We supply contractors who disinfect wards, schools and offices at night. They need a self-driving indoor robot that sprays disinfectant as a mist, so that nobody has to walk through it.

1. Volume is 1,000 a year. The maker is a sheet-steel shop with its own plastics moulding. Its deburring tumbler takes nothing over 300 mm, and its welded covers hold ±1 mm.
2. It carries 16 litres. A person sets the output by hand, from about 1 to 3 litres an hour. Droplets stay under 10 microns and leave in all directions, at least 950 mm above the floor.
3. It runs 3.5 hours on a charge, driving at a third of full mist.
4. It drives at 0.8 m/s, climbs ramps of 1 in 12 and crosses door sills of 10 mm.
5. From full speed on a damp level floor (friction 0.3) it stops within 0.3 m.
6. If power fails on a ramp it stands still. One person can then wheel it away.
7. It fits within 700 mm long, 450 wide and 1,250 high. Dry, it weighs at most 50 kg, so that two people can lift it.
8. It follows mapped routes and sees obstacles ahead and to both sides, low ones included.
9. It is filled from hand-held canisters, no higher than 850 mm. The liquid left in its spraying unit drains without tipping the robot.
10. It works in its own fog of dilute chlorine disinfectant. A spill or a leak must not wet the electronics or leave a puddle.
11. It charges at our existing station, 300 mm high: two sprung contacts 38 mm apart, 83 mm above the floor, 42 V DC, 2 A.
12. It shows its state on a display and speaks. Display and emergency stop lie between 800 and 1,200 mm high.

The designer's answer:

## What 16 litres on a ramp asks

I budget 45 kg dry, an estimate to be weighed. Full, that is 61 kg or 598 N, with its centre about 42 mm behind the drive axle and 375 mm high.

- Ramp: 598 / 12 = 50 N of thrust.
- Speeding up at 0.5 m/s²: 61 × 0.5 = 31 N.
- Droplets: at 10 microns they sink about 3 mm/s and hang for minutes. At 50 microns they sink 76 mm/s and reach the floor in 15 s.

## Main choices

| Question | Options | Decision |
|---|---|---|
| Mist | Pump and spray nozzles; ultrasonic discs | Discs. Coarse spray falls before it spreads. |
| Liquid over the discs | Discs in the tank floor; separate pool | Pool. The tank's level changes by about 130 mm, the pool's hardly at all. |
| Support | Two drive wheels and two rear castors; four castors | Four. Braking at 1.4 m/s² shifts the load 1.4 × 375 / 9.81 = 54 mm forward, past the 42 mm available, and the nose would drop. |
| Wheel load | Springs; rockers | Rockers. Springs set for the empty robot give 65 N of grip at friction 0.3, whatever the load. |

The battery and motors lie lowest, the electronics above them, then the atomizer and tank. The mast stands on the tank. A rear frame carries the display.

## Rockers that load the drive wheels

Each swing arm pivots 50 mm ahead of the axle. The drive wheel is behind the pivot and the front castor ahead of it. Driving forward, the castor touches the floor 127 mm ahead of the pivot.

- Load on both pivots: 598 × 191 / 283 = 403 N.
- Load on both drive wheels: 403 × 127 / 177 = 289 N, or 48% of the weight. Empty, the share is 49%.
- Full and climbing 1 in 12, the centre moves 31 mm back. The wheels keep at least 242 N, which grips with 73 N at friction 0.3 against the 50 N needed. Starts on a wet ramp must be gentle.

The arms swing 4.6 degrees one way and 7 the other, so a wheel rises 10 mm or drops 15 mm against the castors. Rubber stops end both movements.

Ramp and acceleration together need 81 N, or 81 × 0.085 / 2 = 3.4 N m per wheel. The hub motors give 6 N m rated and 18 N m peak, without a reducer. At 90 rpm a 170 mm wheel runs at 0.8 m/s. Each wheel has two 17 mm bore bearings, which share about 145 N.

A bar clamps the motor axle by its 9 mm wide flat. Peak torque asks for 18 / 0.0045 = 4 kN at the flat's edge. Two M6 screws at 5 N m give about 8 kN and stress the bar to about 170 MPa. At 10 N m it would yield, so 5 N m is the limit.

## Mist from pool to nozzle

Eight discs share 3 litres an hour, 0.375 each. The tank's 16 litres stand about 130 mm deep, of 184 mm between floor and roof. A float opens the tank valve and keeps the pool 44 mm deep. A blower drives the mist up a flue through the tank, then through a 66 mm bore tube to four nozzles.

An overflow standpipe spills the pool 26 mm above its working level, into a closed catch tank of 1.8 litres in the base. Pulled out, it drains the pool the same way. The catch tank empties through a hose coupling at the rear, 212 mm high.

## A shell with a slot for the lidar

The lidar looks out through a slot 49 mm high. The slot's back is a prow with 45 degree flanks, which leaves a 270 degree view. A depth camera behind a low window, 135 mm up, watches what lies ahead under that plane.

The welded shell has 1.5 mm of play round the floor plate and lies on the side frames, with shims under its lugs to take up its ±1 mm. The roof over the boards is closed. The atomizer's leads enter ahead of the boards, through a 24 mm high coaming.

The two outer rear posts are 30 × 40 × 1.2 tube. With its rear castors trailing, the full robot tips backward at a pull of about 127 N at the top rail; with them turned inward it takes less. That puts 127 × 513 / 2 = 33 N m in each outer post, or 20 MPa.

## Pieces, materials, processes

| Pieces | Material | Process and what it asks |
|---|---|---|
| Shell, deck, head | DC01, 1.5 and 2 mm | Laser, brake; shell and deck welded; white powder |
| Floor plate, drive box | S235, 3 and 2 mm | Laser, box bent; black powder |
| Swing arms | 6061-T6, 20 mm | Laser-cut blank; bores reamed, seats milled |
| Pivot blocks, axle clamps | S235 | Sawn bar, drilled; zinc |
| Pivot pins | Stainless 303 | Turned |
| Posts, frame foot | S235 tube | Sawn, welded |
| Tank, basin, collar, hub, lids | PP | Injection moulded; resists the disinfectant |
| Atomizer housing | ABS V0 | Injection moulded; slides for grille and knob |
| Catch tank | HDPE | Rotationally moulded, as a closed hollow |
| Mast tube, drain pipe | PVC | Sawn from extrusions |
| Nozzles, standpipe | PP | Sawn from extrusions |
| Charging contacts | Brass | Laser, one bend; nickel |

All steel blanks too long for the tumbler have their edges brushed, or, on the rear panel, chamfered on the mill. Left sharp, they would cut hands.

## Power, leads and stopping

Bought parts include motors, castors, battery, servo driver, computers, lidar, cameras, discs, their drivers and the blower. The battery's 40 cells of 3.5 Ah hold 36 × 14 = 504 Wh.

Motor leads leave through the hollow axles, with slack for the arms. The head's leads climb inside the middle post. Two deck connectors of different size can't be swapped.

The stop button makes the servo driver brake, and a second later it cuts the power to drives and atomizer. Without power, relays short the motor phases. A PUSH position on the power switch opens the shorts, so that the robot can be wheeled.

## Building and servicing it

1. Bolt frames and pivot blocks to the floor plate. Pin the arms, clamp the motors, close the drive box.
2. Fit battery, castors, catch tank and electronics tray.
3. Lower the shell, then fit sensors, deck, rear frame, head and rear panel.
4. Set on atomizer, tank, collar, lids and mast.

For service, the rear panel comes off with four screws. Unplugged and freed of two thumb screws, the tray slides out astern. With the tray drawn and the strap off, the battery follows. Tube and collar pull off by hand, and the tank then lifts off.

## Check against the brief

1. **Volume and shop:** the processes above suit the shop; its hours for 1,000 a year and the cost must still be worked out.
2. **Liquid and mist:** 16 litres met. Nozzle mouths about 1,100 mm up, met. Output, droplet size and the spread between the four nozzles to be tested.
3. **Run time:** 504 / 110 W = 4.6 h from a new pack drawn quite empty, and 3.7 h from one worn to 80%: to be tested. With 2.6 Ah cells the same case would hold 374 Wh, and a worn pack would last only 2.7 h. The worn pack has 504 × 0.8 / 3.5 - 110 = 5 W to spare for the brakes, sensors and valve asked for below. Brakes held open all the way may draw more, and the pack must then grow. The 110 W itself is in doubt: discs at a third, blower and electronics are rated at 8 × 25 / 3 + 35 = 102 W, which leaves 8 W for driving and all losses. That sum must be completed before release, and the pack sized by it. Full mist takes 280 W and lasts 1.8 h.
4. **Driving:** 0.8 m/s and 1 in 12 met by calculation. Sills of 10 mm forward are to be tested: lifting the rear castors takes 2 J, and the robot has 7.6 J at 0.5 m/s. In reverse I expect only 4 mm, so the route software turns the robot on the spot and takes every sill forward.
5. **Stopping:** 289 × 0.3 = 87 N stops it in 0.22 m. That leaves 0.1 s for the controls' delay: to be tested.
6. **Power failure:** missed. With no friction brake it creeps down 1 in 12, at an estimated 0.15 m/s. It can be wheeled away. Both drive wheels need spring-applied brakes with a hand release, each holding at least 66 × 9.81 / 12 × 0.085 = 4.6 N m; they add to the mass. That is twice each wheel's share at 50 kg dry, so that a rolling robot stops too. The hub motors have no turning shaft to hold, so where the brakes act must be worked out.
7. **Size:** 613 × 368 × 1,109 mm, over head, screw heads and nozzles, and 2 × (145 + 28 + 37.5) = 421 mm wide with the rear castors turned outward: met. Mass: estimated 45 kg without the changes asked for here, which may add 5 kg at most: to be weighed.
8. **Sensing:** not shown yet for low obstacles ahead. The camera's field of view must be worked out, so that it takes in the floor across the robot's width at the stopping distance and beyond. Whether the camera sees table tops at mast height in time is to be tested. At the sides only what stands in the lidar's slot height, 209 to 258 mm, is seen, so low obstacles there are missed. Route following is to be tested. Nothing looks astern, which matters when docking. Low distance sensors must be added at both sides and astern, their number and places to be worked out from their field of view. Whether they, the lidar and the camera see through the fog is to be tested.
9. **Filling and draining:** tank top at 753 mm, met. The pool drains through the rear hose, met but for about 7 ml that stays in the recesses over the discs. The tank keeps about 1.5 mm, or 0.2 litres, which is tipped out once the tank is lifted off.
10. **Fog and leaks:** both computers are coated and vents filtered; to be tested. The power and mist boards have no coating yet and need one. A spill at filling, or a leak through the housing's weep holes, runs off the flat deck to the floor: missed. The deck needs a rim that drains into the catch tank, whose size must then be worked out. If the valve sticks open and the warning is ignored, liquid beyond 1.8 litres reaches the floor: missed. A second valve, closed by that warning and whenever the power is off, must shut off the tank. The tank runs straight into the pool, with no pipe between, so the valve's place must be worked out.
11. **Charging:** contacts at 38 mm pitch cover 83 mm height and stand 2.5 mm behind everything else at station height: met in size, docking to be tested.
12. **Display and stop:** display between 920 and 1,035 mm, stop button near 1,000 mm, loudspeaker in the head: met.

One more weak spot is the tall frame. An estimated push of 46 N at the top rail lifts a castor of the empty robot when its wheels are held. Leaned on or pulled, it could fall on someone: castors and arm pivots must move outward within 700 × 450 mm, how far to be worked out with the wheel loads and the castors' swing. Even supports at the very edge of 450 mm would let 441 × 225 / 900 = 110 N tip it sideways, so the rail also carries a label at each end, which warns not to lean on it.

The model that follows doesn't have the brakes, the side and rear sensors, the second valve, the two boards' coating, the deck's rim or the wider stance yet. All six hold up its release.

design.py (build123d, millimetres) builds the pieces and their assembly, and ends with product, the parts list, where each made piece names the folder of its shop programs. Its other words: bodies: what moves as one, the first standing still; joins: how the copies of a body hold; joints: a tree, each at 0 in the pose drawn; stops: copies that meet at the end of a range; followers: pushed along until they touch; rolls: how it runs on the floor; cables: drawn only; order: each copy with the way it comes from, and how far; show: about six seconds of the product at work; along: threaded on before the wire is fixed; carries: the load of its use; yearly: how many are made in a year; spec: the ratings, loads, sizes and flows of such a product; drives: what moves each axis; tools: tool points with their payload. Part 1 of 4:

FILE: design.py
"""Mist disinfection robot: differential-drive base, ultrasonic atomizer with mast, rear frame with face display.
It drives toward -x; its left side is -y. The origin lies on the floor under the drive axle."""
import functools
import math

from build123d import *


CUT = Mode.SUBTRACT
SIDES = (-1, 1)
UP, DOWN, AHEAD, ASTERN = (0, 0, 1), (0, 0, -1), (-1, 0, 0), (1, 0, 0)
SKIN, SHEET, PLATE = 1.5, 2, 3  # steel gauges
CLEAR = {3: 3.4, 4: 4.5, 5: 5.5, 6: 6.6, 10: 11}  # ISO 273 medium
WIDE = {4: 5.2, 5: 6.4}  # where a screw meets a weldment
CLINCH = {3: (4.2, 6.3, 1.5), 4: (5.4, 7.9, 2), 5: (6.4, 8.7, 2), 6: (8.7, 11, 4)}  # hole, body, height
STANDOFF_D, STANDOFF_L, STUD_D, STUD_L, PCB = 4.2, 10, 4, 12, 1.6

# Shell
HALF_L, HALF_W = 270, 180
SKIRT_Z, SLOT_LOW, SLOT_HIGH, STEP_Z, DECK_Z = 105, 209, 258, 359, 388
SLOT_END, PROW_X, NOSE_R = -24, -165, 20
WINDOW_W, WINDOW_H, WINDOW_Z = 80, 32, 135
START_AT = (-200, 150)
BUTTON_D, STOP_D = 19, 22  # panel holes of the 19 and 22 mm button series
DECK_FRONT, DECK_REAR = -166, 218
LUG_X, NOSE_LUG_Y, LUG_REACH = 234, 70, 12.5  # two lugs on the sides, close by the rear castors, and two on the nose
LUGS = [(x, s * y) for x, y in ((SKIN - HALF_L + LUG_REACH, NOSE_LUG_Y), (LUG_X, HALF_W - SKIN - LUG_REACH)) for s in SIDES]
SKIRT_PLAY, LUG_SHIM = 1.5, 1.5  # the welded shell holds +-1: play round the floor plate, and shims under its lugs once its top lies on the side frames
PANEL_SLOT = 4  # takes the coated rear panel as it swings in, with 1 to spare on the worst shell
DRIP_X, DRIP_H, COAMING = HALF_L + PANEL_SLOT + SKIN, 8, (50, 80, 24)  # lip over the rear panel, upstand round the atomizer's leads
REAR_SCREWS = [(s * 168, z) for s in SIDES for z in (130, 335)]  # y, z
POWER_AT, SWITCH_D = (45, 324), 40  # y, z
VENT_Z, VENT_PITCH, FILTER_T = (155, 270), 10, 4  # two fields of vents, each with a filter mat

# Chassis
PLATE_Z = 104
PLATE_TOP = PLATE_Z + PLATE
TONGUE_X, TONGUE_Y = -164, 80  # ahead of this the floor plate lies between the swing arms
RIB_X, RIB_HALF, RIB_Y = 80, 170, 76  # side frames: middle, half length, outer face
RIB_FEET, RIB_FOOT_Y = (-155, 0, 155), 64
RIB_TOPS, RIB_TOP_Y = (-160, -90, 90, 160), 89
TRAY_Z, TRAY_X, TRAY_H, TRAY_PLAY, TRAY_LIFT = 230, (-42, 246), 22, 1.5, 1  # play in its runners: on each side, and upward
TRAY_HALF = RIB_Y - SHEET - SKIN - TRAY_PLAY
RUNNER_Z, RUNNER_LEG, STUD_X = TRAY_Z - (TRAY_H - TRAY_LIFT) / 2, 9, 85  # studs: from the frames' middle
TRAY_EAR_X, TRAY_EAR_Y, TRAY_SCREW_Y = RIB_X + RIB_HALF + 2, 95, 86
BOARD_Z = TRAY_Z - SKIN + STANDOFF_L
POWER_X, POWER_SIZE, POWER_HOLES = 168, (156, 132), [(a * 73, b * 61) for a in SIDES for b in SIDES]
POWER_PLUGS = {"battery": (-62, -42), "charger": (-62, -16), "drive": (56, -42), "mist": (66, -17), "switch": (70, 5), "stop": (70, 26),
               "computer": (-56, 58), "router": (-40, 58), "head": (-28, 58), "bus": (-12, 58), "signal": (4, 58), "start": (2, 46), "left brake": (27, 57), "right brake": (57, 57), "release": (42, 38)}
COMPUTER_X, COMPUTER_HOLES = 25, [(a * 55, b * 45) for a in SIDES for b in SIDES]
DRIVER_X, DRIVER_HOLES = 180, [(a * 55, b * 38) for a in SIDES for b in SIDES]
ROUTER_X, ROUTER_HOLES = 12, [(-32, 0), (32, 0)]
BATTERY, STRAP_X = (160, 100, 80), 128
BATTERY_PAD, PAD_X, PAD_SQUEEZED, TRIM = (20, 40, 6), 66, 4, 2
LEAD_HOLE, LEAD_PASS = 16, 22  # a hole with a grommet, and one that stays clear of the leads
MOTOR_HOLE, MOTOR_LEAD_AT = 25, (160, 32)  # passes the motor's plug, 18.2 across corners, before its split grommet goes in
LIDAR_X, LIDAR_D, LIDAR_Z, LIDAR_HOLES = -205, 50, 157, [(a * 22, b * 22) for a in SIDES for b in SIDES]
SENSOR_X, SENSOR_FEET, CAMERA_PITCH = -240, [(-254, -28), (-254, 28)], 45
HATCH_X, HATCH_Y, HATCH_LAP = (-266, -162), 46, 17
HATCH_SCREWS = [(x, s * 55) for x in (-238, -175) for s in SIDES]
DOCK_X, DOCK_SIZE, DOCK_EAR, CONTACT_Y, CONTACT_X, DOCK_RIB = 231, (76, 76, 34), 47, 19, 22, 7
TERMINAL_X, TERMINAL_ROOM, CHARGE_LEAD_AT = 4, 12, (DOCK_X - 24, 0)

# Running gear
BOX_X, BOX_Y, BOX_Z = 95, 170, 36
BOX_SCREWS = [(a * 109, b * y) for a in SIDES for b in SIDES for y in (30, 140)]
WHEEL_D, WHEEL_W, WHEEL_Y = 170, 46, 134
AXLE_Z = WHEEL_D / 2  # level with the castors, as on a flat floor; lifted, the drive wheels hang 15 lower
CASTOR_X, CASTOR_Y, CASTOR_D, TRAIL = 205, 145, 75, 28
FRONT_CASTOR_Y = 140  # a little inboard of the rear pair: their hoods swivel under the skirt with the swing arms on the droop stops
AXLE_D, AXLE_FLAT, AXLE_END = 15, 6, 52  # hub motor axle: flat from its centre, end from the tyre's middle
# Each swing arm is a rocker, with the drive wheel behind its pivot and the front castor ahead, so that the drive wheels carry half the robot, empty or full.
ARM_Y, ARM_W, ARM_TOP, ARM_RELIEF, BEAM_UNDER, BEAM_H = 94, 20, 18, -5.5, 38, 20  # heights from the axle
PIVOT_X, PIVOT_Z = -50, 56  # low, so that braking takes little load off the wheel
PIVOT_BOSS, PIN_D, BUSH_D, BUSH_FLANGE, ARM_PLAY = 14, 14, 16, 1, 0.2
BLOCK_L, BLOCK_W, BLOCK_PITCH, BLOCK_SCREW_Y = 40, 25, 24, 65
BLOCK_Y, BLOCK_Z = ARM_Y - ARM_W / 2 - BUSH_FLANGE - ARM_PLAY - BLOCK_W / 2, BOX_Z + SHEET
OUTRIGGER_W, OUTRIGGER_T, OUTRIGGER_PITCH = 50, 6, 30
CLAMP_PITCH, CLAMP_L, CLAMP_W, CLAMP_T = 32, 52, 20, 10
BUMP, DROOP = 4.6, 7  # degrees: against the castors the wheel rises 10 and drops 15
BUMP_X, BUMP_STOP, DROOP_X, DROOP_STOP = -145, (16, 8), 48, (20, 15)  # rubber buffers: place, diameter and height

# Rear frame and head, about the posts' middle
FRAME_X, POST_D, POST_W, TUBE_WALL, TUBE_R = 255, 30, 40, 2, 3
POST_WALL = 1.2  # light posts keep the weight low and ahead
FOOT_D, FOOT_H, RAIL_Z, FRAME_TOP, RAIL_R = 50, 30, 882, 922, 25
FOOT_X = HALF_L - FOOT_D / 2
LABEL_SIZE, LABEL_Y = (24, 44), 128.5  # on the top rail's flat, beside the head
POST_Z = STEP_Z + FOOT_H
GUSSET = [(167, 368), (267, 368), (267, 459), (238, 459), (167, 395)]
GUSSET_HOLES = [(176, 382), (209, 382), (FRAME_X, 382), (FRAME_X, 444)]
HEAD_W, HEAD_H, HEAD_BELOW, HEAD_ABOVE = 205, 110, (-90, 88), (-53, 27)
HEAD_SCREWS, HOOD_SCREWS = [(0, s * y) for s in SIDES for y in (73, 91)], [(x, s * 80) for x in (-77, 75) for s in SIDES]
TABLET_X, TABLET_HOLES = -39, [(a * 23, b * 45) for a in SIDES for b in SIDES]
TURRET_X, TURRET_D, TURRET_H, TURRET_PITCH = -12, 66, 50, 28
TURRET_SEAL, TURRET_GROOVE = (36, 1.5), (2.1, 1.15)  # O-ring: bore and cord; its groove: width and depth
TURRET_HOLE = 12  # for the camera's lead
HEAD_SEAL, HEAD_SQUEEZE = (5, 4), 1.2  # sponge strip: width and height
GLASS_H, GLASS_T, VIEW = 112, 2, (156, 88)  # view area of a 7 inch panel
STOP_AT, ANTENNA_AT = (58, 16), (-52, 16)  # across and up the head's rear slope, at hand height and within the head's overhang

# Atomizer, about its middle at the foot of the tank
MIST_X, SEAM_Z, MIST_L, MIST_W = 49, 534, 378, 360
BEVEL_X, BEVEL_Y, SOFT_R = 25, 19, 9
DRAFT = 0.6  # upright walls lean in
WALL, THIN = 3, 2.5
CORNER_R, ROOT_R = WALL / 2, WALL / 4  # inside corners of the ABS mouldings: between walls, and at the foot of ribs and bosses
TANK_WALL, TANK_SKIRT, RIM_GAP = 3.6, 2.2, 0.5  # the step between wall and skirt is the floor's shoulder; on the basin the floor bears, not the rim
TANK_H, TANK_R, TANK_DROP = 219, 28, 19
TUB_H, TUB_R, TUB_DROP = 142, 32, 28
FACET_Z, FACET_LEAN = -107, 21  # the band between the housing's sides and its foot
GRIP_W, GRIP_H, GRIP_IN, GRIP_SPLAY = 250, 18, 15, 25
LEVEL_W, LEVEL_H, LEVEL_Z = 22, 119, 93
PANEL_W, PANEL_H, PANEL_T, KNOB_Z, KNOB_D, KNOB_L = 132, 93, 1, -61, 45, 19
KNOB_FACE_D = 35
LID_HALF, LID_R, LID_SINK, RIB_PITCH, FILL_Y, FINGER_Y, FINGER_D = 140, 25, 4, 14, 100, 110, 22
COLLAR_D, COLLAR_TOP_D, COLLAR_KNEE, COLLAR_TOP = 126, 82, 234, 263
MAST_D, MAST_WALL, HUB_Z, HUB_D, HUB_H, HUB_TURN = 70, 2, 535, 78, 33, 27
NOZZLE_W, NOZZLE_H, NOZZLE_WALL, NOZZLE_REACH, NOZZLE_RISE, NOZZLE_Z, NOZZLE_ROOT = 24, 12, 1.5, 171, 8, 9, 30
# Inside the atomizer
FLOOR_Z, FLUE_D, FUNNEL_D, FUNNEL_TOP, BAFFLE, TANK_PLAY = 24, 68, 112, 61, 21, 1.2  # baffle, key and valve end 2.5 above the rim, on which the tank stands when it is set down
WELL_X, WELL_Y, WELL_Z, SHELF_Z = 70, (-70, 137), -72, -27
STEP_H, CHAMBER_H, KEY_L = 9, FLOOR_Z - 10, 26  # step that locates the tank, wall under the lip seal, the tank's key
LIP_PRESS, LIP_LEAN, SCUPPER_Y = 2.5, 35, 110  # the tank's floor folds the lip down by more than the two mouldings warp
SEAT_X, SEAT_Y, SEAT_L = (-172, -90, 146), (-157, -90, 157), (120, 300)  # ribs that carry the tank's floor, round the chamber and near the housing's walls
DISCS, DISC_SCREWS = ([(r * math.cos(math.radians(turn + 45 * k)), r * math.sin(math.radians(turn + 45 * k))) for r in radii for k in range(8)] for radii, turn in (([40], 22.5), ([25.5, 49], 0)))
DISC_D, DISC_H, DISC_OPEN, DISC_GAP = 25, 5, 17, 4  # 20 mm disc in its silicone ring, squeezed a fifth by the four screws round it
DISC_PLATE_Z = WELL_Z - THIN - DISC_GAP - PLATE
PILLARS = [(a * 142, b * 108) for a in SIDES for b in SIDES]
DOWELS, DOWEL_D = [(a * 142, b * 142) for a in SIDES for b in SIDES], 12
MIST_BOARD_Y, MIST_BOARD_Z, MIST_BOARD_SIZE, MIST_HOLES = -116, -TUB_H + WALL + 10, (140, 76), [(a * 65, b * 33) for a in SIDES for b in SIDES]
MIST_PLUGS = {"power": (-62, 15), "signal": (-62, -6), "knob": (-62, -20), "level": (30, -31), "blower": (46, -31), "left bank": (62, 0), "right bank": (62, 17)}
BANK_X, BANK_Y, BANK_SIZE, BANK_PITCH = 161, 27, (38, 48, 90), 18  # two oscillator banks, whose fins stand between the grille and the blower's inlet
SOCKET_X, SOCKET_Y, SOCKET_D, SIGNAL_D, DECK_PORT = -135, 18, 16, 12, 26
SOCKETS, WEEP_HOLES = [(SOCKET_X, s * SOCKET_Y) for s in SIDES], [(0, -40), *((a * 105, b * 65) for a in SIDES for b in SIDES)]
FLOAT_Y, FLOAT_PIVOT, FLOAT_TOP, FLOAT_SWING, VALVE_X, VALVE_LIFT = 103, (-34, -7), FLOOR_Z - BAFFLE, 8, -52, 3
FLOAT_BELL, LEVER_W, EAR_Y, FLOAT_WALL = (59, 66, 50, 43), 20, 8, 2  # bell: middle from the pivot, length, width, depth
BELL_RIM = Vector(FLOAT_BELL[0] + FLOAT_BELL[1] / 2 - 0.5, 0, FLOAT_TOP - FLOAT_PIVOT[1] - FLOAT_BELL[3]).rotate(Axis.Y, FLOAT_SWING)  # with the pool dry
YOKE_SCREWS, YOKE_HALF, FLOAT_EYE = (-43, -29), LEVER_W / 2 + 1.5, 3.3
WEIGHT_SIZE, WEIGHT_SCREWS = (40, 28), [(FLOAT_BELL[0] + s * 12, 0) for s in SIDES]
BLOWER_X, BLOWER_Z, AIR_Y, AIR_PORT, BLOWER_PITCH = 111, -52, 21, (26, 30), 50
LEVEL_AT, POT_LUG = (54, -54), 7.8
# The pool works at z = -28, and the level switch's upper float warns at -15. The standpipe spills it at WEIR_Z, above its slosh on a ramp and 16 below the air chimney's lip;
# pulled out, it drains the pool's 1.1 litres. Both run into a closed catch tank of 1.8 litres, which is emptied by a hose plugged in at the rear panel.
DRAIN_AT, WEIR_Z, CHIMNEY_H, STANDPIPE_TOP = (86, WELL_Y[1] - 20), -2, 14, 17
STANDPIPE_D, STANDPIPE_WALL, WEIR_D, BUNG_D, BUNG_L, TRAP_D, TRAP_Z = 16, 1.5, 10, 20, 14, 30, -52
SPOUT_Z, PIPE_D, PIPE_WALL, PIPE_SPAN = -104, 25, 1.5, (320, 440)
PIPE_AT, PIPE_HOLE = (MIST_X + DRAIN_AT[0], DRAIN_AT[1]), PIPE_D + 4
CATCH_X, CATCH_W, CATCH_H, CATCH_Z, CATCH_R = (-35, 260), 78, 98, 285, 10  # on the right side frame
CATCH_Y, CATCH_TOP, CATCH_UNDER = RIB_Y + CATCH_W / 2, CATCH_Z + CATCH_H / 2, CATCH_Z - CATCH_H / 2
HOOP_W, HOOP_SINK, HOOP_STUD_Z = 16, 2, 344
OUTLET_AT, OUTLET_D, OUTLET_THREAD, OUTLET_H, COUPLING_DROP = (235, CATCH_Y), 20, 16, 8, 16
GRILLE_Z = -60
GRILLE = [(y, GRILLE_Z + 7 * k) for y in (-42, 0, 42) for k in range(-5, 6)]


def grid(x, y):
    return [(a * x, b * y) for a in SIDES for b in SIDES]


def shifted(points, x=0, y=0):
    return [(u + x, v + y) for u, v in points]


def block(x, y, z, mode=Mode.ADD):
    with Locations((sum(x) / 2, sum(y) / 2, sum(z) / 2)):
        Box(abs(x[1] - x[0]), abs(y[1] - y[0]), abs(z[1] - z[0]), mode=mode)


def rounds(points, d, span, plane=Plane.XY, mode=Mode.ADD, taper=0):
    """Round bosses along the plane's normal; d holds at the start of span."""
    with BuildSketch(plane.offset(span[0])) as sketch:
        with Locations(*points):
            Circle(d / 2)
    extrude(sketch.sketch, amount=span[1] - span[0], taper=taper, mode=mode)


def holes(points, d, span=(-999, 999), plane=Plane.XY, taper=0):
    rounds(points, d, span, plane, CUT, taper)


def pads(points, w, h, r, span, plane=Plane.XY, mode=Mode.ADD, taper=0):
    """Rounded rectangles along the plane's normal; r = None gives full round ends."""
    with BuildSketch(plane.offset(span[0])) as sketch:
        with Locations(*points):
            if r is None:
                SlotOverall(max(w, h), min(w, h), rotation=90 * (h > w))
            else:
                RectangleRounded(w, h, r)
    extrude(sketch.sketch, amount=span[1] - span[0], taper=taper, mode=mode)


def windows(points, w, h, r, span=(-999, 999), plane=Plane.XY, taper=0):
    pads(points, w, h, r, span, plane, CUT, taper)


def outline(points, plane=Plane.XY):
    """A polygon; a third number rounds that corner."""
    with BuildSketch(plane) as sketch:
        Polygon(*(p[:2] for p in points), align=None)
        for u, v, r in (p for p in points if len(p) > 2):
            fillet(sketch.vertices().sort_by_distance((u, v))[0], r)
    return sketch.sketch


def prism(points, span, plane=Plane.XY, mode=Mode.ADD):
    extrude(outline(points, plane.offset(span[0])), amount=span[1] - span[0], dir=plane.z_dir, mode=mode)


def turned(points, mode=Mode.ADD):
    """Revolves a profile of (radius, z) about z."""
    revolve(outline(points, Plane.XZ), Axis.Z, mode=mode)


def fold(line, t, span, plane, radius=None):
    """Sheet of thickness t to the left of a line, bent at each corner with an inside radius of t unless given."""
    radius, points = radius or t, [Vector(*p) for p in line]
    ways = [(b - a).normalized() for a, b in zip(points, points[1:])]
    lefts = [Vector(-w.Y, w.X) for w in ways]
    near, far = [line[0]], [tuple(points[0] + lefts[0] * t)[:2]]
    for k, p in enumerate(points[1:-1]):
        inward = ways[k].cross(ways[k + 1]).Z > 0
        q = p + (lefts[k] + lefts[k + 1]) * (t / (1 + lefts[k].dot(lefts[k + 1])))
        near.append((p.X, p.Y, radius + t * inward))
        far.append((q.X, q.Y, radius + t * (not inward)))
    prism([*near, line[-1], tuple(points[-1] + lefts[-1] * t)[:2], *far[::-1]], span, plane)


def hexagon(flats, span, mode=Mode.ADD):
    with BuildSketch(Plane.XY.offset(span[0])) as sketch:
        RegularPolygon(flats / 2, 6, major_radius=False)
    extrude(sketch.sketch, amount=span[1] - span[0], mode=mode)


def circles(part, z):
    """The full circles at height z, in groups of rising radius."""
    return part.edges().filter_by(GeomType.CIRCLE).filter_by(lambda e: e.is_closed and abs(e.arc_center.Z - z) < 0.01).group_by(SortBy.RADIUS)


def at(point, way=UP, x=None):
    return Location(Plane(origin=point, z_dir=way, x_dir=x))


# ---------------------------------------------------------------- chassis

def make_floor_plate():
    x, y = (size - SKIN - SKIRT_PLAY for size in (HALF_L, HALF_W))
    edge = [(x, y, 3), (TONGUE_X, y, 3), (TONGUE_X, TONGUE_Y, 3), (-x, TONGUE_Y, 3)]
    with BuildPart() as plate:
        prism([*((u, -v, r) for u, v, r in edge[::-1]), *edge], (0, PLATE))
        windows([(0, 0)], BATTERY[0] + 2 * TRIM, BATTERY[1] + 2 * TRIM, 6 + TRIM)
        windows([(HATCH_X[1] - 60, 0)], 120, 2 * HATCH_Y, 5)  # lidar and camera come out downward
        windows([(0, s * 121) for s in SIDES], WHEEL_D + 10, 80, 6)  # wheel and swing arm
        holes(REAR_CASTORS, CLEAR[10])
        holes(BOX_SCREWS, CLINCH[6][0])
        holes(PIVOT_SCREWS, CLEAR[6])
        holes(RIB_SCREWS, CLINCH[5][0])
        holes(STRAP_SCREWS + DOCK_SCREWS + HATCH_SCREWS, CLINCH[4][0])
        holes(LUGS, WIDE[5])
        holes(MOTOR_HOLES, MOTOR_HOLE)
        holes([CHARGE_LEAD_AT], LEAD_HOLE)
    return plate.part


def make_side_frame():
    """A Z section that is the same on both sides; its web's outer face is y = 0."""
    high = STEP_Z - SKIN - PLATE_TOP
    with BuildPart() as frame:
        fold([(-22, 0), (0, 0), (0, high - SHEET), (24, high - SHEET)], SHEET, (-RIB_HALF, RIB_HALF), Plane.YZ)
        holes([(x, RIB_FOOT_Y - RIB_Y) for x in RIB_FEET], CLEAR[5], (-1, 5))
        holes([(x, RIB_TOP_Y - RIB_Y) for x in RIB_TOPS], CLINCH[5][0], (high - 5, high + 1))
        holes([(a * (RIB_X - PIVOT_X) + b * BLOCK_PITCH / 2, BLOCK_SCREW_Y - RIB_Y) for a in SIDES for b in SIDES], CLEAR[6], (-1, 5))
        holes([(s * STUD_X, RUNNER_Z - PLATE_TOP) for s in SIDES], CLEAR[4], plane=Plane.XZ)
        holes([(s * STUD_X, HOOP_STUD_Z - PLATE_TOP) for s in SIDES], STUD_D, plane=Plane.XZ)
        windows([(x, 182) for x in (-100, 0, 100)], 76, 80, 12, plane=Plane.XZ)
        windows([(s * 52, 48) for s in SIDES], 76, 50, 12, plane=Plane.XZ)
    return frame.part


def make_tray_runner():
    """A channel that carries the tray and keeps it from tipping over its whole travel; the side frame's inner face is y = 0."""
    half, web = (TRAY_H + TRAY_LIFT) / 2 + SKIN, RIB_Y - SHEET
    with BuildPart() as runner:
        fold([(-RUNNER_LEG, -half), (0, -half), (0, half), (-RUNNER_LEG, half)], SKIN, TRAY_X, Plane.YZ)
        fold([(TRAY_EAR_X, TRAY_EAR_Y - web), (TRAY_EAR_X, 0), (TRAY_X[1], 0)], SKIN, (-8, 8), Plane.XY)
        holes([(RIB_X + s * STUD_X, 0) for s in SIDES], STUD_D, plane=Plane.XZ)
        holes([(TRAY_SCREW_Y - web, 0)], CLINCH[4][0], plane=Plane.YZ)
    return runner.part


def make_board_tray():
    """A drawer: it comes out astern with every board on it, and two thumb screws hold its ears. No lead passes through it."""
    half, z, front, x = TRAY_HALF, RUNNER_Z - TRAY_Z, TRAY_X[0], TRAY_EAR_X + SKIN
    with BuildPart() as tray:
        fold([(half, -TRAY_H), (half, 0), (-half, 0), (-half, -TRAY_H)], SKIN, TRAY_X, Plane.YZ)
        for s in SIDES:
            fold([(x, s * TRAY_EAR_Y), (x, s * half), (TRAY_X[1], s * half)][::s], SKIN, (z - 6.5, z + 6.5), Plane.XY)
        windows([(s * TRAY_SCREW_Y, z) for s in SIDES], WIDE[4] + 2 * TRAY_PLAY, WIDE[4], None, plane=Plane.YZ)
        prism([(front, -TRAY_H), (front + 20, -TRAY_H), (front, 8 - TRAY_H)], (-RIB_Y, RIB_Y), Plane.XZ, CUT)  # lead-in
        holes(TRAY_STANDOFFS, STANDOFF_D)
        holes(TRAY_UNITS, CLEAR[4])
    return tray.part


def make_drive_box():
    """The black well under the floor plate: it guards both drives, braces their pivot blocks and carries the battery and the droop stops."""
    high, flange, bend = PLATE_Z - BOX_Z, BOX_X + 24, 2 * SHEET + 0.5
    with BuildPart() as box:
        fold([(-flange, high - SHEET), (-BOX_X, high - SHEET), (-BOX_X, 0), (BOX_X, 0), (BOX_X, high - SHEET), (flange, high - SHEET)], SHEET, (bend - BOX_Y, BOX_Y - bend), Plane.XZ)
        fold([(-BOX_Y, high), (-BOX_Y, 0), (BOX_Y, 0), (BOX_Y, high)], SHEET, (bend - BOX_X, BOX_X - bend), Plane.YZ)
        for s in SIDES:
            block((-BOX_X, BOX_X), (s * BOX_Y, s * (BOX_Y - SHEET)), (bend, high))
            block((s * BOX_X, s * (BOX_X - SHEET)), (bend - BOX_Y, BOX_Y - bend), (bend, high - bend))
        windows([(0, s * WHEEL_Y) for s in SIDES], WHEEL_D - 4, WHEEL_W + 6, 6, (-1, 5))
        windows([(s * 58, 44) for s in SIDES], 24, 32, 5, (BOX_X - 5, BOX_X + 1), Plane.YZ)  # motor leads
        holes(BOX_SCREWS + PIVOT_SCREWS, CLEAR[6])
    return box.part


def make_battery_strap():
    """It presses the battery into the drive box, by two foam pads on the pack. With the tray drawn and two thumb screws undone, the pack lifts out astern."""
    top, x = BOX_Z + SHEET + BATTERY[2] + PAD_SQUEEZED - PLATE_TOP, BATTERY[0] / 2 + 4
    with BuildPart() as strap:
        fold([(-STRAP_X - 10, 0), (-x - top, 0), (-x, top), (x, top), (x + top, 0), (STRAP_X + 10, 0)], PLATE, (-20, 20), Plane.XZ)
        holes(STRAP_SCREWS, CLEAR[4])
    return strap.part


def make_sensor_hatch():
    """Closes the floor plate's notch from below, and carries the sensor bracket."""
    front, rear = HATCH_X[0], HATCH_X[1] + 6
    with BuildPart() as hatch:
        pads([((front + rear) / 2, 0)], rear - front, 2 * (HATCH_Y + HATCH_LAP), 5, (0, SHEET))
        holes(HATCH_SCREWS, WIDE[4])
        holes(SENSOR_FEET, CLEAR[4])
    return hatch.part


def make_sensor_bracket():
    """Depth camera on its upright, lidar on its shelf; the upright's front is x = 0."""
    high, lidar = LIDAR_Z - PLATE_Z, LIDAR_X - SENSOR_X
    with BuildPart() as bracket:
        fold([(-24, 0), (SHEET, 0), (SHEET, high - SHEET), (lidar + 32, high - SHEET)], SHEET, (-42, 42), Plane.XZ)
        holes(shifted(SENSOR_FEET, -SENSOR_X), CLINCH[4][0])
        holes(shifted(LIDAR_HOLES, lidar), CLEAR[3])
        holes([(s * CAMERA_PITCH / 2, WINDOW_Z - PLATE_Z) for s in SIDES], CLEAR[3], plane=Plane.YZ)
        windows([(0, WINDOW_Z - PLATE_Z)], 20, 14, 3, plane=Plane.YZ)
    return bracket.part


def make_contact_block():
    """Insulating cup under the tail; its rim is z = 0. Its ribs back the contacts, which stand out beyond all that is on the rear panel."""
    length, width, high = DOCK_SIZE
    with BuildPart() as cup:
        pads([(0, 0)], length, width, 5, (0, -high), taper=1)
        fillet(cup.edges().group_by(Axis.Z)[0], CORNER_R + WALL)
        pads([(length / 2, s * CONTACT_Y + k * 7) for s in SIDES for k in SIDES], 2 * DOCK_RIB, 2.6, 0.8, (0, WALL - high), taper=0.6)
        pads([(0, 0)], 24, 2 * DOCK_EAR + 14, 6, (0, -WALL), taper=1)
        windows([(0, 0)], length - 2 * WALL, width - 2 * WALL, 2, (0, WALL - high), taper=1)
        fillet(cup.faces().sort_by_distance((0, 0, WALL - high))[0].edges(), CORNER_R)
        fillet([cup.edges().sort_by_distance((0, s * width / 2, -WALL))[0] for s in SIDES], CORNER_R)  # under the ears
        holes([(0, s * DOCK_EAR) for s in SIDES] + [(CONTACT_X, s * CONTACT_Y) for s in SIDES], CLEAR[4])
        holes([(TERMINAL_X, s * CONTACT_Y) for s in SIDES], TERMINAL_ROOM)
    return cup.part


def make_charging_contact():
    """About the screw that holds it. Its lead has a screw of its own, which clamps only metal."""
    reach, terminal = DOCK_SIZE[0] / 2 + DOCK_RIB - CONTACT_X + SKIN, TERMINAL_X - CONTACT_X
    with BuildPart() as contact:
        fold([(terminal - 8, -SKIN), (reach, -SKIN), (reach, 28)], SKIN, (-12, 12), Plane.XZ)
        holes([(0, 0), (terminal, 0)], CLEAR[4])
    return contact.part


# ---------------------------------------------------------------- suspension

def blind_thread(d, core, depth):
    """Profile of a tapped hole that enters at z = 0, from the drill's point to the mouth."""
    return [(0, depth + 3 + 0.3 * core), (core / 2, depth + 3), (core / 2, depth), (d / 2, depth), (d / 2, 0)]


M6_CORE, M6_DEPTH = 5, 16


def tapped_m6(places):
    with BuildPart(mode=Mode.PRIVATE) as tap:
        turned([*blind_thread(6, M6_CORE, M6_DEPTH), (0, 0)])
    add([place * tap.part for place in places], mode=CUT)


ARM_PIVOT, ARM_PAD = (-PIVOT_X, PIVOT_Z - AXLE_Z), PLATE_Z + OUTRIGGER_T - AXLE_Z
PAD_ENDS = [CASTOR_X + s * OUTRIGGER_W / 2 for s in SIDES]
FIXTURE_HOLES = [(-DROOP_X, 0), (CASTOR_X, BEAM_UNDER + 4)]  # hold the arm on the mill and hang it in the oven


def arm_blank(allowance=0):
    """The swing arm's outline, with an allowance on the castor's pad. Its heel lands flat on the droop stop."""
    (u, v), top, pad = ARM_PIVOT, BEAM_UNDER + BEAM_H, ARM_PAD - allowance
    tip, heel = (Vector(u, v) + Vector(PIVOT_X - DROOP_X + s * 12, BLOCK_Z + DROOP_STOP[1] - PIVOT_Z).rotate(Axis.Z, -DROOP) for s in SIDES)
    under = [(tip.X, tip.Y, 3), (heel.X, heel.Y, 3), (heel.X, ARM_RELIEF, 7), (u - PIVOT_BOSS, ARM_RELIEF, 7), (u - PIVOT_BOSS, v), (u + PIVOT_BOSS, v), (u + PIVOT_BOSS, BEAM_UNDER, 25),
             (PAD_ENDS[0] - 12, BEAM_UNDER, 10), (PAD_ENDS[0], ARM_PAD + 3), (PAD_ENDS[0], pad), (PAD_ENDS[1], pad)]
    over = [(PAD_ENDS[1], top, 10), (u + 10, top, 25), (u - 26, ARM_TOP, 10), (tip.X, ARM_TOP, 10)]
    with BuildPart() as blank:
        prism(under + over, (-ARM_W / 2, ARM_W / 2))
        rounds([ARM_PIVOT], 2 * PIVOT_BOSS, (-ARM_W / 2, ARM_W / 2))
    return blank.part


def make_swing_arm():
    """About the motor's axle, which lies along z; y is up, x is ahead."""
    with BuildPart() as arm:
        add(arm_blank())
        holes([ARM_PIVOT], BUSH_D)
        for s in SIDES:
            holes([ARM_PIVOT], BUSH_D + 1, (s * ARM_W / 2, s * (ARM_W / 2 - 1)), taper=45)  # lead-in
        windows([(0, -AXLE_D / 2)], AXLE_D, 2 * AXLE_D, None)  # saddle for the 15 mm axle
        holes([(s * CLAMP_PITCH / 2, 0) for s in SIDES], 6, plane=Plane.XZ)  # M6
        tapped_m6([at((CASTOR_X + s * OUTRIGGER_PITCH / 2, ARM_PAD, 0), (0, 1, 0)) for s in SIDES])
        holes(FIXTURE_HOLES, CLEAR[6])
    return arm.part


def make_castor_bracket():
    """About the front castor's stem, which it carries outboard of the swing arm."""
    half, arm = OUTRIGGER_W / 2, ARM_Y - FRONT_CASTOR_Y
    with BuildPart() as bracket:
        prism([(-half, arm - ARM_W / 2, 3), (half, arm - ARM_W / 2, 3), (half, 0), (-half, 0)], (0, OUTRIGGER_T))
        rounds([(0, 0)], OUTRIGGER_W, (0, OUTRIGGER_T))
        holes([(0, 0)], CLEAR[10])
        holes([(s * OUTRIGGER_PITCH / 2, arm) for s in SIDES], CLEAR[6])
    return bracket.part


def make_axle_clamp():
    """Bears on the axle's flat, and so takes the motor's torque. It stands clear of the arm: its two screws are tightened in turn to 5 N m, and no more."""
    with BuildPart() as clamp:
        Box(CLAMP_L, CLAMP_W, CLAMP_T, align=(Align.CENTER, Align.CENTER, Align.MIN))
        holes([(s * CLAMP_PITCH / 2, 0) for s in SIDES], CLEAR[6])
    return clamp.part


BLOCK_ENDS = (BLOCK_Z - PIVOT_Z, PLATE_Z - PIVOT_Z)
BLOCK_TAPS = [((s * BLOCK_PITCH / 2, BLOCK_SCREW_Y - BLOCK_Y, z), way) for z, way in zip(BLOCK_ENDS, (UP, DOWN)) for s in SIDES]


def make_pivot_block():
    """About the pin, which lies along y. It stands under the side frame, screwed between floor plate and drive box."""
    half = BLOCK_W / 2
    with BuildPart() as post:
        block((-BLOCK_L / 2, BLOCK_L / 2), (-half, half), BLOCK_ENDS)
        holes([(0, 0)], PIN_D, plane=Plane.XZ)
        for s in SIDES:
            holes([(0, 0)], PIN_D + 1, (s * half, s * (half - 1)), Plane.XZ, taper=45)  # lead-in
        tapped_m6([at(*tap) for tap in BLOCK_TAPS])
    return post.part


PIN_R, PIN_HEAD, PIN_CHAMFER, GROOVE_D, GROOVE_W = PIN_D / 2 - 0.025, (19, 2.5), 0.6, 10, 1.25  # groove for DIN 6799 10
PIN_GRIP = BLOCK_W + ARM_W + 2 * BUSH_FLANGE + 3 * ARM_PLAY
PIN_END = PIN_GRIP + GROOVE_W + 2.5


def make_pivot_pin():
    """The underside of its head is z = 0."""
    head, high = PIN_HEAD
    with BuildPart() as pin:
        turned([(0, -high), (head / 2, -high), (head / 2, 0), (PIN_R, 0), (PIN_R, PIN_GRIP), (GROOVE_D / 2, PIN_GRIP), (GROOVE_D / 2, PIN_GRIP + GROOVE_W), (PIN_R, PIN_GRIP + GROOVE_W),
                (PIN_R, PIN_END - PIN_CHAMFER), (PIN_R - PIN_CHAMFER, PIN_END), (0, PIN_END)])
    return pin.part


# ---------------------------------------------------------------- shell and deck

def make_left_side():
    """Its outer face is y = 0."""
    bend = HALF_L - 2 * SKIN
    with BuildPart() as side:
        prism([(NOSE_R - HALF_L, SKIRT_Z), (bend, SKIRT_Z), (bend, STEP_Z), (-HALF_L, STEP_Z, 2 * SKIN), (-HALF_L, SLOT_HIGH), (SLOT_END, SLOT_HIGH), (SLOT_END, SLOT_LOW), (NOSE_R - HALF_L, SLOT_LOW)], (-SKIN, 0), Plane.XZ)
        fold([(bend - 10, 0), (HALF_L, 0), (HALF_L, 21)], SKIN, (SKIRT_Z, STEP_Z), Plane.XY)
        holes([(y + HALF_W, z) for y, z in REAR_SCREWS if y < 0], CLINCH[4][0], plane=Plane.YZ)
    return side.part


def make_right_side():
    with BuildPart() as side:
        add(mirror(make_left_side(), Plane.XZ, mode=Mode.PRIVATE))
    return side.part


def make_nose():
    """The lower front; its outer face is x = 0."""
    with BuildPart() as nose:
        pads([(2 * NOSE_R, 0)], 4 * NOSE_R, 2 * HALF_W, NOSE_R, (0, SLOT_LOW - SKIRT_Z))
        windows([(2 * NOSE_R, 0)], 4 * NOSE_R - 2 * SKIN, 2 * (HALF_W - SKIN), NOSE_R - SKIN)
        block((NOSE_R, 5 * NOSE_R), (-HALF_W, HALF_W), (0, SLOT_LOW), CUT)
        windows([(0, WINDOW_Z - SKIRT_Z)], WINDOW_W, WINDOW_H, 1, plane=Plane.YZ)
    return nose.part


PROW_Y = HALF_W - SKIN - (SLOT_END - PROW_X)  # flanks at 45 degrees leave the lidar 270 degrees


def slot_outline(front):
    y, lap = HALF_W - SKIN, 7
    return [(SLOT_END + lap, -y), (PROW_X + lap, -PROW_Y), (PROW_X + lap, PROW_Y), (SLOT_END + lap, y), (SKIN - HALF_L, y, *front), (SKIN - HALF_L, -y, *front)]


def make_slot_floor():
    with BuildPart() as floor:
        prism(slot_outline([NOSE_R - SKIN]), (0, SKIN))
        holes([(LIDAR_X, 0)], LIDAR_D + 3)
    return floor.part


def make_slot_ceiling():
    with BuildPart() as ceiling:
        prism(slot_outline([]), (0, SKIN))
    return ceiling.part


def make_prow():
    y = HALF_W - SKIN
    with BuildPart() as prow:
        fold([(SLOT_END, y), (PROW_X, PROW_Y), (PROW_X, -PROW_Y), (SLOT_END, -y)], SKIN, (0, SLOT_HIGH - SLOT_LOW), Plane.XY)
    return prow.part


def make_top_cover():
    """Upper front, step and the roof of the electronics; its top is z = 0. Its rear lip sheds spills outside the rear panel."""
    y, flange, lip = HALF_W - SKIN, HALF_L - SKIN, HALF_W - 21.2
    with BuildPart() as cover:
        fold([(DRIP_X, -DRIP_H), (DRIP_X, 0), (-HALF_L, 0), (-HALF_L, SLOT_HIGH - STEP_Z)], SKIN, (-y, y), Plane.XZ)
        edge = [(-HALF_L - 1, y), (flange, y, SKIN), (flange, lip), (DRIP_X + 1, lip)]
        prism([*((u, -v, *r) for u, v, *r in edge), *edge[::-1]], (SLOT_HIGH - STEP_Z, 0), mode=Mode.INTERSECT)
        windows([(MIST_X + SOCKET_X, 0)], COAMING[0] - 4 * TUBE_WALL, COAMING[1] - 4 * TUBE_WALL, 5)  # for the atomizer's leads, ahead of all boards
        holes(DECK_SCREWS + FOOT_SCREWS, 6)
        holes([START_AT], BUTTON_D + 0.2)
        holes([(FRAME_X, 0)], LEAD_HOLE)
        holes([PIPE_AT], PIPE_HOLE)
    return cover.part


def make_coaming():
    """Welded round the top cover's window, so that what creeps under the deck stays outside."""
    with BuildPart() as coaming:
        box_tube(*COAMING[:2], (0, COAMING[2]))
    return coaming.part


def make_shell_lug():
    """Spot welded to the shell at y = 0; it stands on a shim on the floor plate."""
    with BuildPart() as lug:
        fold([(0, 24), (0, 0), (22, 0)], SHEET, (-16, 16), Plane.YZ)
        holes([(0, LUG_REACH)], CLINCH[5][0])
    return lug.part


PANEL_TOP = STEP_Z - 2 * SKIN - 0.5  # under the top cover's lip
COUPLING_Z, PANEL_DROP = CATCH_UNDER - OUTLET_H - COUPLING_DROP, 8  # the panel drops out from under the lip
VENT_SLOT, VENT_ROWS, VENT_X, EDGE_BREAK = (60, 4), 4, 35, 0.3
VENTS = [(s * VENT_X, z + VENT_PITCH * (k - (VENT_ROWS - 1) / 2)) for s in SIDES for z in VENT_Z for k in range(VENT_ROWS)]


def panel_blank():
    """Flat; x is the robot's y, y its z."""
    with BuildPart() as panel:
        pads([(0, (SKIRT_Z + PANEL_TOP) / 2)], 2 * (HALF_W - 3), PANEL_TOP - SKIRT_Z, 3, (0, SKIN))
        holes(REAR_SCREWS, WIDE[4])
        holes([POWER_AT], SWITCH_D + 0.3)
        windows([(CATCH_Y, COUPLING_Z + PANEL_DROP / 2)], 28, 28 + PANEL_DROP, None)  # drain coupling
        windows(VENTS, *VENT_SLOT, None)
    return panel.part


def make_rear_panel():
    """The edges that a hand meets are broken: the rim on both faces, the vents and the drain's window outside."""
    with BuildPart() as panel:
        add(panel_blank())
        inside, *_, outside = panel.faces().sort_by(Axis.Z)
        rims = [inside.outer_wire(), *(wire for wire in outside.wires() if wire.edges().filter_by(GeomType.LINE))]
        chamfer([edge for wire in rims for edge in wire.edges()], EDGE_BREAK)
    return panel.part


def make_front_window():
    with BuildPart() as window:
        pads([(0, 0)], WINDOW_W + 12, WINDOW_H + 12, 3, (0, SHEET))
    return window.part


def make_deck():
    """Its top is z = 0."""
    low = STEP_Z - DECK_Z
    with BuildPart() as deck:
        fold([(DECK_REAR, low), (DECK_REAR, 0), (DECK_FRONT, 0), (DECK_FRONT, low)], SHEET, (SHEET - HALF_W, HALF_W - SHEET), Plane.XZ)
        holes(DECK_SCREWS, WIDE[5])
        holes(shifted(DOWELS, MIST_X), DOWEL_D + 1.4)
        holes(shifted(SOCKETS, MIST_X), DECK_PORT)
        holes([PIPE_AT], PIPE_HOLE)
    return deck.part


def make_drain_pipe():
    """From the basin's spout through the deck into the catch tank."""
    with BuildPart() as pipe:
        rounds([(0, 0)], PIPE_D, (0, PIPE_SPAN[1] - PIPE_SPAN[0]))
        holes([(0, 0)], PIPE_D - 2 * PIPE_WALL)
    return pipe.part


def catch_room(inset):
    """The catch tank as a solid, inset from its outer skin; y and z are about its middle. Two waists stiffen it and take its hoops."""
    flank = HOOP_W / 2 + 1 + 0.4 * inset
    waist = [(-flank - HOOP_SINK, 0), (-flank, HOOP_SINK), (flank, HOOP_SINK), (flank + HOOP_SINK, 0)]
    stations = [(CATCH_X[0] + inset, 0), *((RIB_X + s * STUD_X + x, sink) for s in SIDES for x, sink in waist), (CATCH_X[1] - inset, 0)]
    with BuildPart() as room:
        for x, sink in stations:
            with BuildSketch(Plane.YZ.offset(x)):
                RectangleRounded(CATCH_W - 2 * (inset + sink), CATCH_H - 2 * (inset + sink), CATCH_R - inset - sink)
        loft(ruled=True)
        rings = room.edges().group_by(Axis.X)
        fillet(rings[0] + rings[-1], CATCH_R - 2 - inset)
    return room.part


CATCH_INLET, CATCH_OUTLET = shifted([PIPE_AT, OUTLET_AT], 0, -CATCH_Y)


def make_catch_tank():
    """It breathes through the drain pipe"""
    with BuildPart() as tank:
        add(catch_room(0))
        add(catch_room(WALL), mode=CUT)
        holes([CATCH_INLET], PIPE_HOLE, (0, CATCH_H))
        holes([CATCH_OUTLET], OUTLET_D, (0, -CATCH_H))
    return tank.part


def make_tank_hoop():
    """The side frame's face is y = 0, the catch tank's middle z = 0"""
    y, z, studs = CATCH_W - HOOP_SINK, CATCH_H / 2 - HOOP_SINK, (HOOP_STUD_Z - CATCH_Z, RUNNER_Z - CATCH_Z)
    with BuildPart() as hoop:
        fold([(0, studs[0] + 7), (0, z), (y, z), (y, -z), (0, -z), (0, studs[1] - 7)], SKIN, (-HOOP_W / 2, HOOP_W / 2), Plane.YZ)
        holes([(0, stud) for stud in studs], WIDE[4], plane=Plane.XZ)
    return hoop.part


def make_deck_cheek():
    high = DECK_Z - STEP_Z
    with BuildPart() as cheek:
        prism([(DECK_FRONT, 0), (DECK_REAR, 0), (DECK_REAR, high, 2 * SHEET), (DECK_FRONT, high, 2 * SHEET)], (0, SHEET))
        holes(shifted(GUSSET_HOLES[:2], 0, -STEP_Z), CLINCH[4][0])
    return cheek.part


# ---------------------------------------------------------------- rear frame and head

def box_tube(w, h, span, plane=Plane.XY, wall=TUBE_WALL):
    pads([(0, 0)], w, h, TUBE_R, span, plane)
    windows([(0, 0)], w - 2 * wall, h - 2 * wall, TUBE_R - wall, plane=plane)


FOOT_HALF, ACCESS_D = HALF_W - SHEET, 12  # driver holes


def make_frame_foot():
    with BuildPart() as foot:
        box_tube(FOOT_D, FOOT_H, (-FOOT_HALF, FOOT_HALF), Plane.XZ)
        holes(shifted(FOOT_SCREWS, -FOOT_X), WIDE[5])
        holes(shifted(FOOT_SCREWS, -FOOT_X), ACCESS_D, (0, FOOT_H))
        holes([(FRAME_X - FOOT_X, 0)], LEAD_HOLE)
        holes([(FRAME_X - FOOT_X, 0)], LEAD_PASS, (0, FOOT_H))
    return foot.part


def make_foot_cap():
    with BuildPart() as cap:
        pads([(0, 0)], FOOT_D, FOOT_H, 1, (0, SHEET))
        holes(shifted(GUSSET_HOLES[2:3], -FOOT_X, -STEP_Z - FOOT_H / 2), CLINCH[4][0])
    return cap.part


POST_L, POST_HOLE_Z, RIVET_NUT_D = RAIL_Z - POST_Z, GUSSET_HOLES[3][1] - POST_Z, 6


def make_post():
    """Its hole vents the welds, and then takes the gusset's rivet nut."""
    with BuildPart() as post:
        box_tube(POST_D, POST_W, (0, POST_L), wall=POST_WALL)
        holes([(0, POST_HOLE_Z)], RIVET_NUT_D, (0, -POST_W), Plane.XZ)
        holes([(0, POST_HOLE_Z)], RIVET_NUT_D + 1, (-POST_W / 2, 1 - POST_W / 2), Plane.XZ, taper=45)
    return post.part


def make_middle_post():
    with BuildPart() as post:
        box_tube(POST_D, POST_D, (0, POST_L), wall=POST_WALL)
    return post.part


def make_top_rail():
    half, y, high, r = POST_D / 2, HALF_W - SKIN, FRAME_TOP - RAIL_Z - SKIN, RAIL_R - SKIN
    with BuildPart() as rail:
        fold([(-half, high), (-half, 0), (half, 0), (half, high)], SKIN, (-y, y), Plane.XZ)
        prism([(-y, 0), (y, 0), (y, high, r), (-y, high, r)], (-half, half), Plane.YZ, Mode.INTERSECT)
        windows([(0, 0)], LEAD_PASS - 2, LEAD_PASS + 4, 4)
    return rail.part


def make_rail_cap():
    high = FRAME_TOP - RAIL_Z
    with BuildPart() as cap:
        fold([(HALF_W, 0), (HALF_W, high), (-HALF_W, high), (-HALF_W, 0)], SKIN, (-POST_D / 2, POST_D / 2), Plane.YZ, RAIL_R - SKIN)
        holes([(0, 0)], LEAD_HOLE)
        holes(HEAD_SCREWS, CLINCH[5][0])
    return cap.part


def make_gusset():
    x, z = GUSSET[0]
    with BuildPart() as gusset:
        prism([(u, v, 2) for u, v in shifted(GUSSET, -x, -z)], (0, SHEET))
        holes(shifted(GUSSET_HOLES, -x, -z), WIDE[4])
    return gusset.part


HOOD = [Vector(HEAD_BELOW[1], SKIN), Vector(HEAD_ABOVE[1], HEAD_H), Vector(HEAD_ABOVE[0], HEAD_H), Vector(HEAD_BELOW[0], SKIN)]


def hood_face(low, high, across):
    """The plane of a sloping face of the hood, about its middle, with z outward and y up the slope."""
    middle, slope = (low + high) / 2, (high - low).normalized()
    return Plane(origin=(middle.X, 0, middle.Y), x_dir=(0, across, 0), z_dir=Vector(0, across, 0).cross(Vector(slope.X, 0, slope.Y)))


FACE, NAPE = hood_face(HOOD[3], HOOD[2], -1), hood_face(HOOD[0], HOOD[1], 1)


def make_head_base():
    """Floor and both cheeks of the head."""
    y, top, inset = HEAD_W / 2 - 0.5, HEAD_H - SKIN - 0.5, SKIN + 0.5
    with BuildPart() as base:
        fold([(-y, top), (-y, 0), (y, 0), (y, top)], SKIN, (HEAD_BELOW[0] + 3.5, HEAD_BELOW[1] - 4.5), Plane.YZ)
        for face in (FACE, NAPE):
            split(bisect_by=face.offset(-inset), keep=Keep.BOTTOM)
        fillet(base.edges().filter_by(Axis.Y).group_by(Axis.Z)[-1], 3)
        holes([(0, 0)], LEAD_HOLE)
        holes(HEAD_SCREWS, CLEAR[5])
        holes(HOOD_SCREWS, CLEAR[3])
        holes(shifted(TABLET_HOLES, TABLET_X), STANDOFF_D)
    return base.part

def make_hood():
    line, half = [(p.X, p.Y) for p in HOOD], HEAD_W / 2
    with BuildPart() as hood:
        fold([(HEAD_BELOW[1] - 22, SKIN), *line, (HEAD_BELOW[0] + 22, SKIN)], SKIN, (-half, half), Plane.XZ)
        front, rear = (a + (b - a).normalized() * 6 for a, b in ((HOOD[3], HOOD[2]), (HOOD[0], HOOD[1])))
        inward = [-Vector(face.z_dir.X, face.z_dir.Z) for face in (FACE, NAPE)]
        relief = [front - inward[0] * 5, front + inward[0] * 4, rear + inward[1] * 4, rear - inward[1] * 5, HOOD[0] + Vector(5, -5), HOOD[3] - Vector(5, 5)]
        for s in SIDES:  # the return flanges clear the cheeks
            prism([(p.X, p.Y) for p in relief], (s * half - 5, s * half + 5), Plane.XZ, CUT)
        holes(HOOD_SCREWS, CLINCH[3][0], (0, 4))
        windows([(0, 1)], *VIEW, 1, (-3, 1), FACE)
        holes([(0, 0)] + [(r * math.cos(k * math.tau / n), r * math.sin(k * math.tau / n)) for r, n in ((7, 6), (14, 12)) for k in range(n)], 3, (-3, 1), NAPE)  # loudspeaker
        holes([STOP_AT], STOP_D + 0.3, (-3, 1), NAPE)
        holes([ANTENNA_AT], 12.3, (-3, 1), NAPE)  # M12 stud
        holes([(TURRET_X, s * TURRET_PITCH / 2) for s in SIDES], CLEAR[3], (HEAD_H - 3, HEAD_H + 1))
        holes([(TURRET_X, 0)], TURRET_HOLE, (HEAD_H - 3, HEAD_H + 1))
    return hood.part


def turret_moulding():
    """The cylinder on the head; a window closes it above."""
    r, lean = TURRET_D / 2, TURRET_H * math.tan(math.radians(DRAFT))
    seal, (wide, deep) = sum(TURRET_SEAL) / 2, TURRET_GROOVE
    with BuildPart() as turret:
        turned([(0, 0), (r - lean, 0), (r, TURRET_H), (r - 1.5, TURRET_H), (r - 1.5, TURRET_H - SHEET), (r - WALL, TURRET_H - SHEET), (r - WALL - lean, THIN, 1), (0, THIN)])
        holes([(0, s * TURRET_PITCH / 2) for s in SIDES], CLEAR[3])
        turned([(seal - wide / 2 - 0.1, 0), (seal + wide / 2 + 0.1, 0), (seal + wide / 2, deep), (seal - wide / 2, deep)], CUT)
    return turret.part


def make_camera_turret():
    """The lead's hole is drilled where the sprue stood, so that no stub is left on the face that seals."""
    with BuildPart() as turret:
        add(turret_moulding())
        holes([(0, 0)], TURRET_HOLE)
    return turret.part


def make_turret_window():
    with BuildPart() as window:
        rounds([(0, 0)], TURRET_D - 3.4, (0, SHEET))
    return window.part


# ---------------------------------------------------------------- atomizer

LEAN = math.tan(math.radians(DRAFT))


@functools.cache
def atomizer_body(way, inset):
    """The tank (way 1) or the housing (way -1) as a solid from the seam, inset from its outer skin."""
    high, corner, drop = (TANK_H, TANK_R, TANK_DROP) if way > 0 else (TUB_H, TUB_R, TUB_DROP)
    side = (MIST_W / 2 - inset, MIST_L / 2 - BEVEL_X - inset / 3, high - drop - inset / 3, 9 - inset / 3)
    face = (MIST_W / 2 - BEVEL_Y - inset / 2, MIST_L / 2 - inset, high - inset, corner - inset)
    sections = []
    for s, (y, x, z, r) in ((-1, side), (-1, face), (1, face), (1, side)):
        plane = Plane(origin=(0, s * y, 0), x_dir=(1, 0, 0), z_dir=(0, -way, -s * LEAN))
        z *= math.hypot(1, LEAN)
        sections.append(outline([(-x - 9 * LEAN, -9), (x + 9 * LEAN, -9), (x - z * LEAN, z, r), (z * LEAN - x, z, r)], plane))
    with BuildPart() as body:
        loft(sections, ruled=True)
        creases = [e for e in body.edges() if abs(e.start_point().Y - e.end_point().Y) < 5 and way * e.center().Z > 0]
        fillet(creases, SOFT_R - inset)
        split(bisect_by=Plane.XY, keep=Keep.TOP if way > 0 else Keep.BOTTOM)
    return body.part


def seam_outline(inset, z):
    x, y, r = MIST_L / 2 - inset, MIST_W / 2 - inset, SOFT_R - inset
    u, v = MIST_L / 2 - BEVEL_X - inset / 3, MIST_W / 2 - BEVEL_Y - inset / 2
    return outline([(p, q, r) for p, q in ((x, -v), (x, v), (u, y), (-u, y), (-x, v), (-x, -v), (-u, -y), (u, -y))], Plane.XY.offset(z))


def wall_plane(end, z):
    """On the front (end -1) or rear (end 1) wall at height z, with z outward and y up."""
    return Plane(origin=(end * (MIST_L / 2 - abs(z) * LEAN), 0, z), x_dir=(0, end, 0), z_dir=(end, 0, math.copysign(LEAN, z)))


DIAL, GAUGE, BACK = wall_plane(-1, KNOB_Z), wall_plane(-1, LEVEL_Z), wall_plane(1, BLOWER_Z)


def finger_grip(grow):
    """The recess under the housing's front, with splayed ends, grown into the wall."""
    x, z = GRIP_IN - MIST_L / 2 + grow, GRIP_H - TUB_H + grow
    end = [(GRIP_W / 2 + 2 * GRIP_SPLAY + grow / 3, z - 2 * GRIP_H), (GRIP_W / 2 + grow / 3, z, 12 + grow)]
    with BuildPart() as grip:
        prism([*end, *((-y, *rest) for y, *rest in end[::-1])], (x - 40, x + 5), Plane.YZ)
        split(bisect_by=Plane(origin=(x, 0, z), z_dir=Vector(ASTERN).rotate(Axis.Y, -3)), keep=Keep.BOTTOM)
        fillet(grip.faces().sort_by(Axis.X)[-1].edges().sort_by(Axis.Z)[1:], CORNER_R + grow)
    return grip.part


def housing_room(inset):
    with BuildPart() as room:
        add(atomizer_body(-1, inset))
        for s in SIDES:
            facet = Plane(origin=(0, s * (MIST_W / 2 + FACET_Z * LEAN), FACET_Z), z_dir=Vector(0, s, 0).rotate(Axis.X, -s * FACET_LEAN))
            split(bisect_by=facet.offset(-inset), keep=Keep.BOTTOM)
        add(finger_grip(inset), mode=CUT)
        fillet(room.edges(Select.NEW), CORNER_R + WALL - inset)
    return room.part


def make_atomizer_housing():
    floor, boss = WALL - TUB_H, -THIN - 10
    with BuildPart() as tub:
        add(housing_room(0))
        add(housing_room(WALL), mode=CUT)
        split(bisect_by=Plane.XY.offset(-THIN), keep=Keep.BOTTOM)
        rounds(PILLARS, 20, (boss, floor - 1), taper=-1)  # hollow pillars for the basin
        rounds(PILLARS, 9, (-THIN, boss - 1), taper=-1)
        holes(PILLARS, 20 - 2 * THIN, (boss - THIN, -TUB_H - 1), taper=-1)
        for inside, outside in ((floor, -TUB_H), (boss - THIN, boss)):  # the pillars' feet and shoulders
            fillet(circles(tub, inside)[-1], CORNER_R)
            fillet(circles(tub, outside)[-1], CORNER_R + THIN)
        fillet(circles(tub, boss)[0], ROOT_R)
        holes(PILLARS, 3.4, (-THIN, boss - WALL), taper=0.6)
        rounds(MIST_BOSSES, 6.5, (MIST_BOARD_Z, floor - 1), taper=-1)
        fillet(tub.edges(Select.NEW), ROOT_R)
        holes(MIST_BOSSES, 2.3, (MIST_BOARD_Z, floor), taper=0.6)
        pads([(SOCKET_X, 0)], 34, 2 * SOCKET_Y + 34, None, (floor + 6, floor - 1), taper=-1)  # dam round the connectors
        windows([(SOCKET_X, 0)], 30, 2 * SOCKET_Y + 30, None, (floor + 6, floor), taper=1)
        fillet([e for e in tub.edges() if abs(e.center().Z - floor) < 0.01 and e.distance_to((SOCKET_X, 0, floor)) < 2 * SOCKET_Y - 5], ROOT_R)
        holes(WEEP_HOLES, 6, (-TUB_H - 1, floor + 1))  # a leak runs out before it reaches the board
        holes([DRAIN_AT], PIPE_D + 7, (-TUB_H - 1, floor + 1))
        holes(DOWELS, CLEAR[5], (-TUB_H - 1, floor + 1))
        for socket, d in zip(SOCKETS, (SOCKET_D, SIGNAL_D)):
            holes([socket], d + 0.2, (-TUB_H - 1, floor + 1))
        holes([(0, KNOB_Z)], 7.4, (-MIST_L, 10 - MIST_L / 2), Plane.YZ)  # potentiometer bush M7
        holes([(POT_LUG, KNOB_Z)], 3, (-MIST_L, 10 - MIST_L / 2), Plane.YZ)  # and its lug
        windows(GRILLE, 36, 3.5, None, (MIST_L / 2 - 10, MIST_L), Plane.YZ)
    return tub.part


DOWEL_RISE, DOWEL_FLANGE, DOWEL_L, DOWEL_THREAD = SEAM_Z - TUB_H - DECK_Z, 24, 22, 15


def make_dowel_foot():
    """From the housing's underside along z; its peg enters the deck."""
    with BuildPart() as foot:
        turned([*blind_thread(5, 4.2, DOWEL_THREAD), (DOWEL_FLANGE / 2, 0), (DOWEL_FLANGE / 2, DOWEL_RISE), (DOWEL_D / 2, DOWEL_RISE), (DOWEL_D / 2, DOWEL_L - 4), (DOWEL_D / 2 - 2, DOWEL_L), (0, DOWEL_L)])
    return foot.part


def well(grow):
    """The pool, grown into its wall; a shelf in one corner carries the float's yoke, a bay in the next holds the standpipe."""
    x, bay, r = WELL_X + grow, DRAIN_AT[0] + 20 + grow, 15 + grow
    left, right, neck = WELL_Y[0] - grow, WELL_Y[1] + grow, DRAIN_AT[1] - 20 - grow
    with BuildPart() as pool:
        extrude(outline([(-x, left, r), (x, left, r), (x, neck, 10 - grow), (bay, neck, r), (bay, right, r), (-x, right, r)]), amount=grow - WELL_Z, dir=DOWN, taper=1.5)
        windows([(-58, 112)], 80 - 2 * grow, 80 - 2 * grow, 8 - grow, (SHELF_Z - grow, WELL_Z - 5), taper=-1.5)
    return pool.part


CHAMBER_X, CHAMBER_Y, CHAMBER_R = (-WELL_X - 6, 132), (WELL_Y[0] - 6, WELL_Y[1] + 6), 18
CHAMBER_AT = (sum(CHAMBER_X) / 2, sum(CHAMBER_Y) / 2)
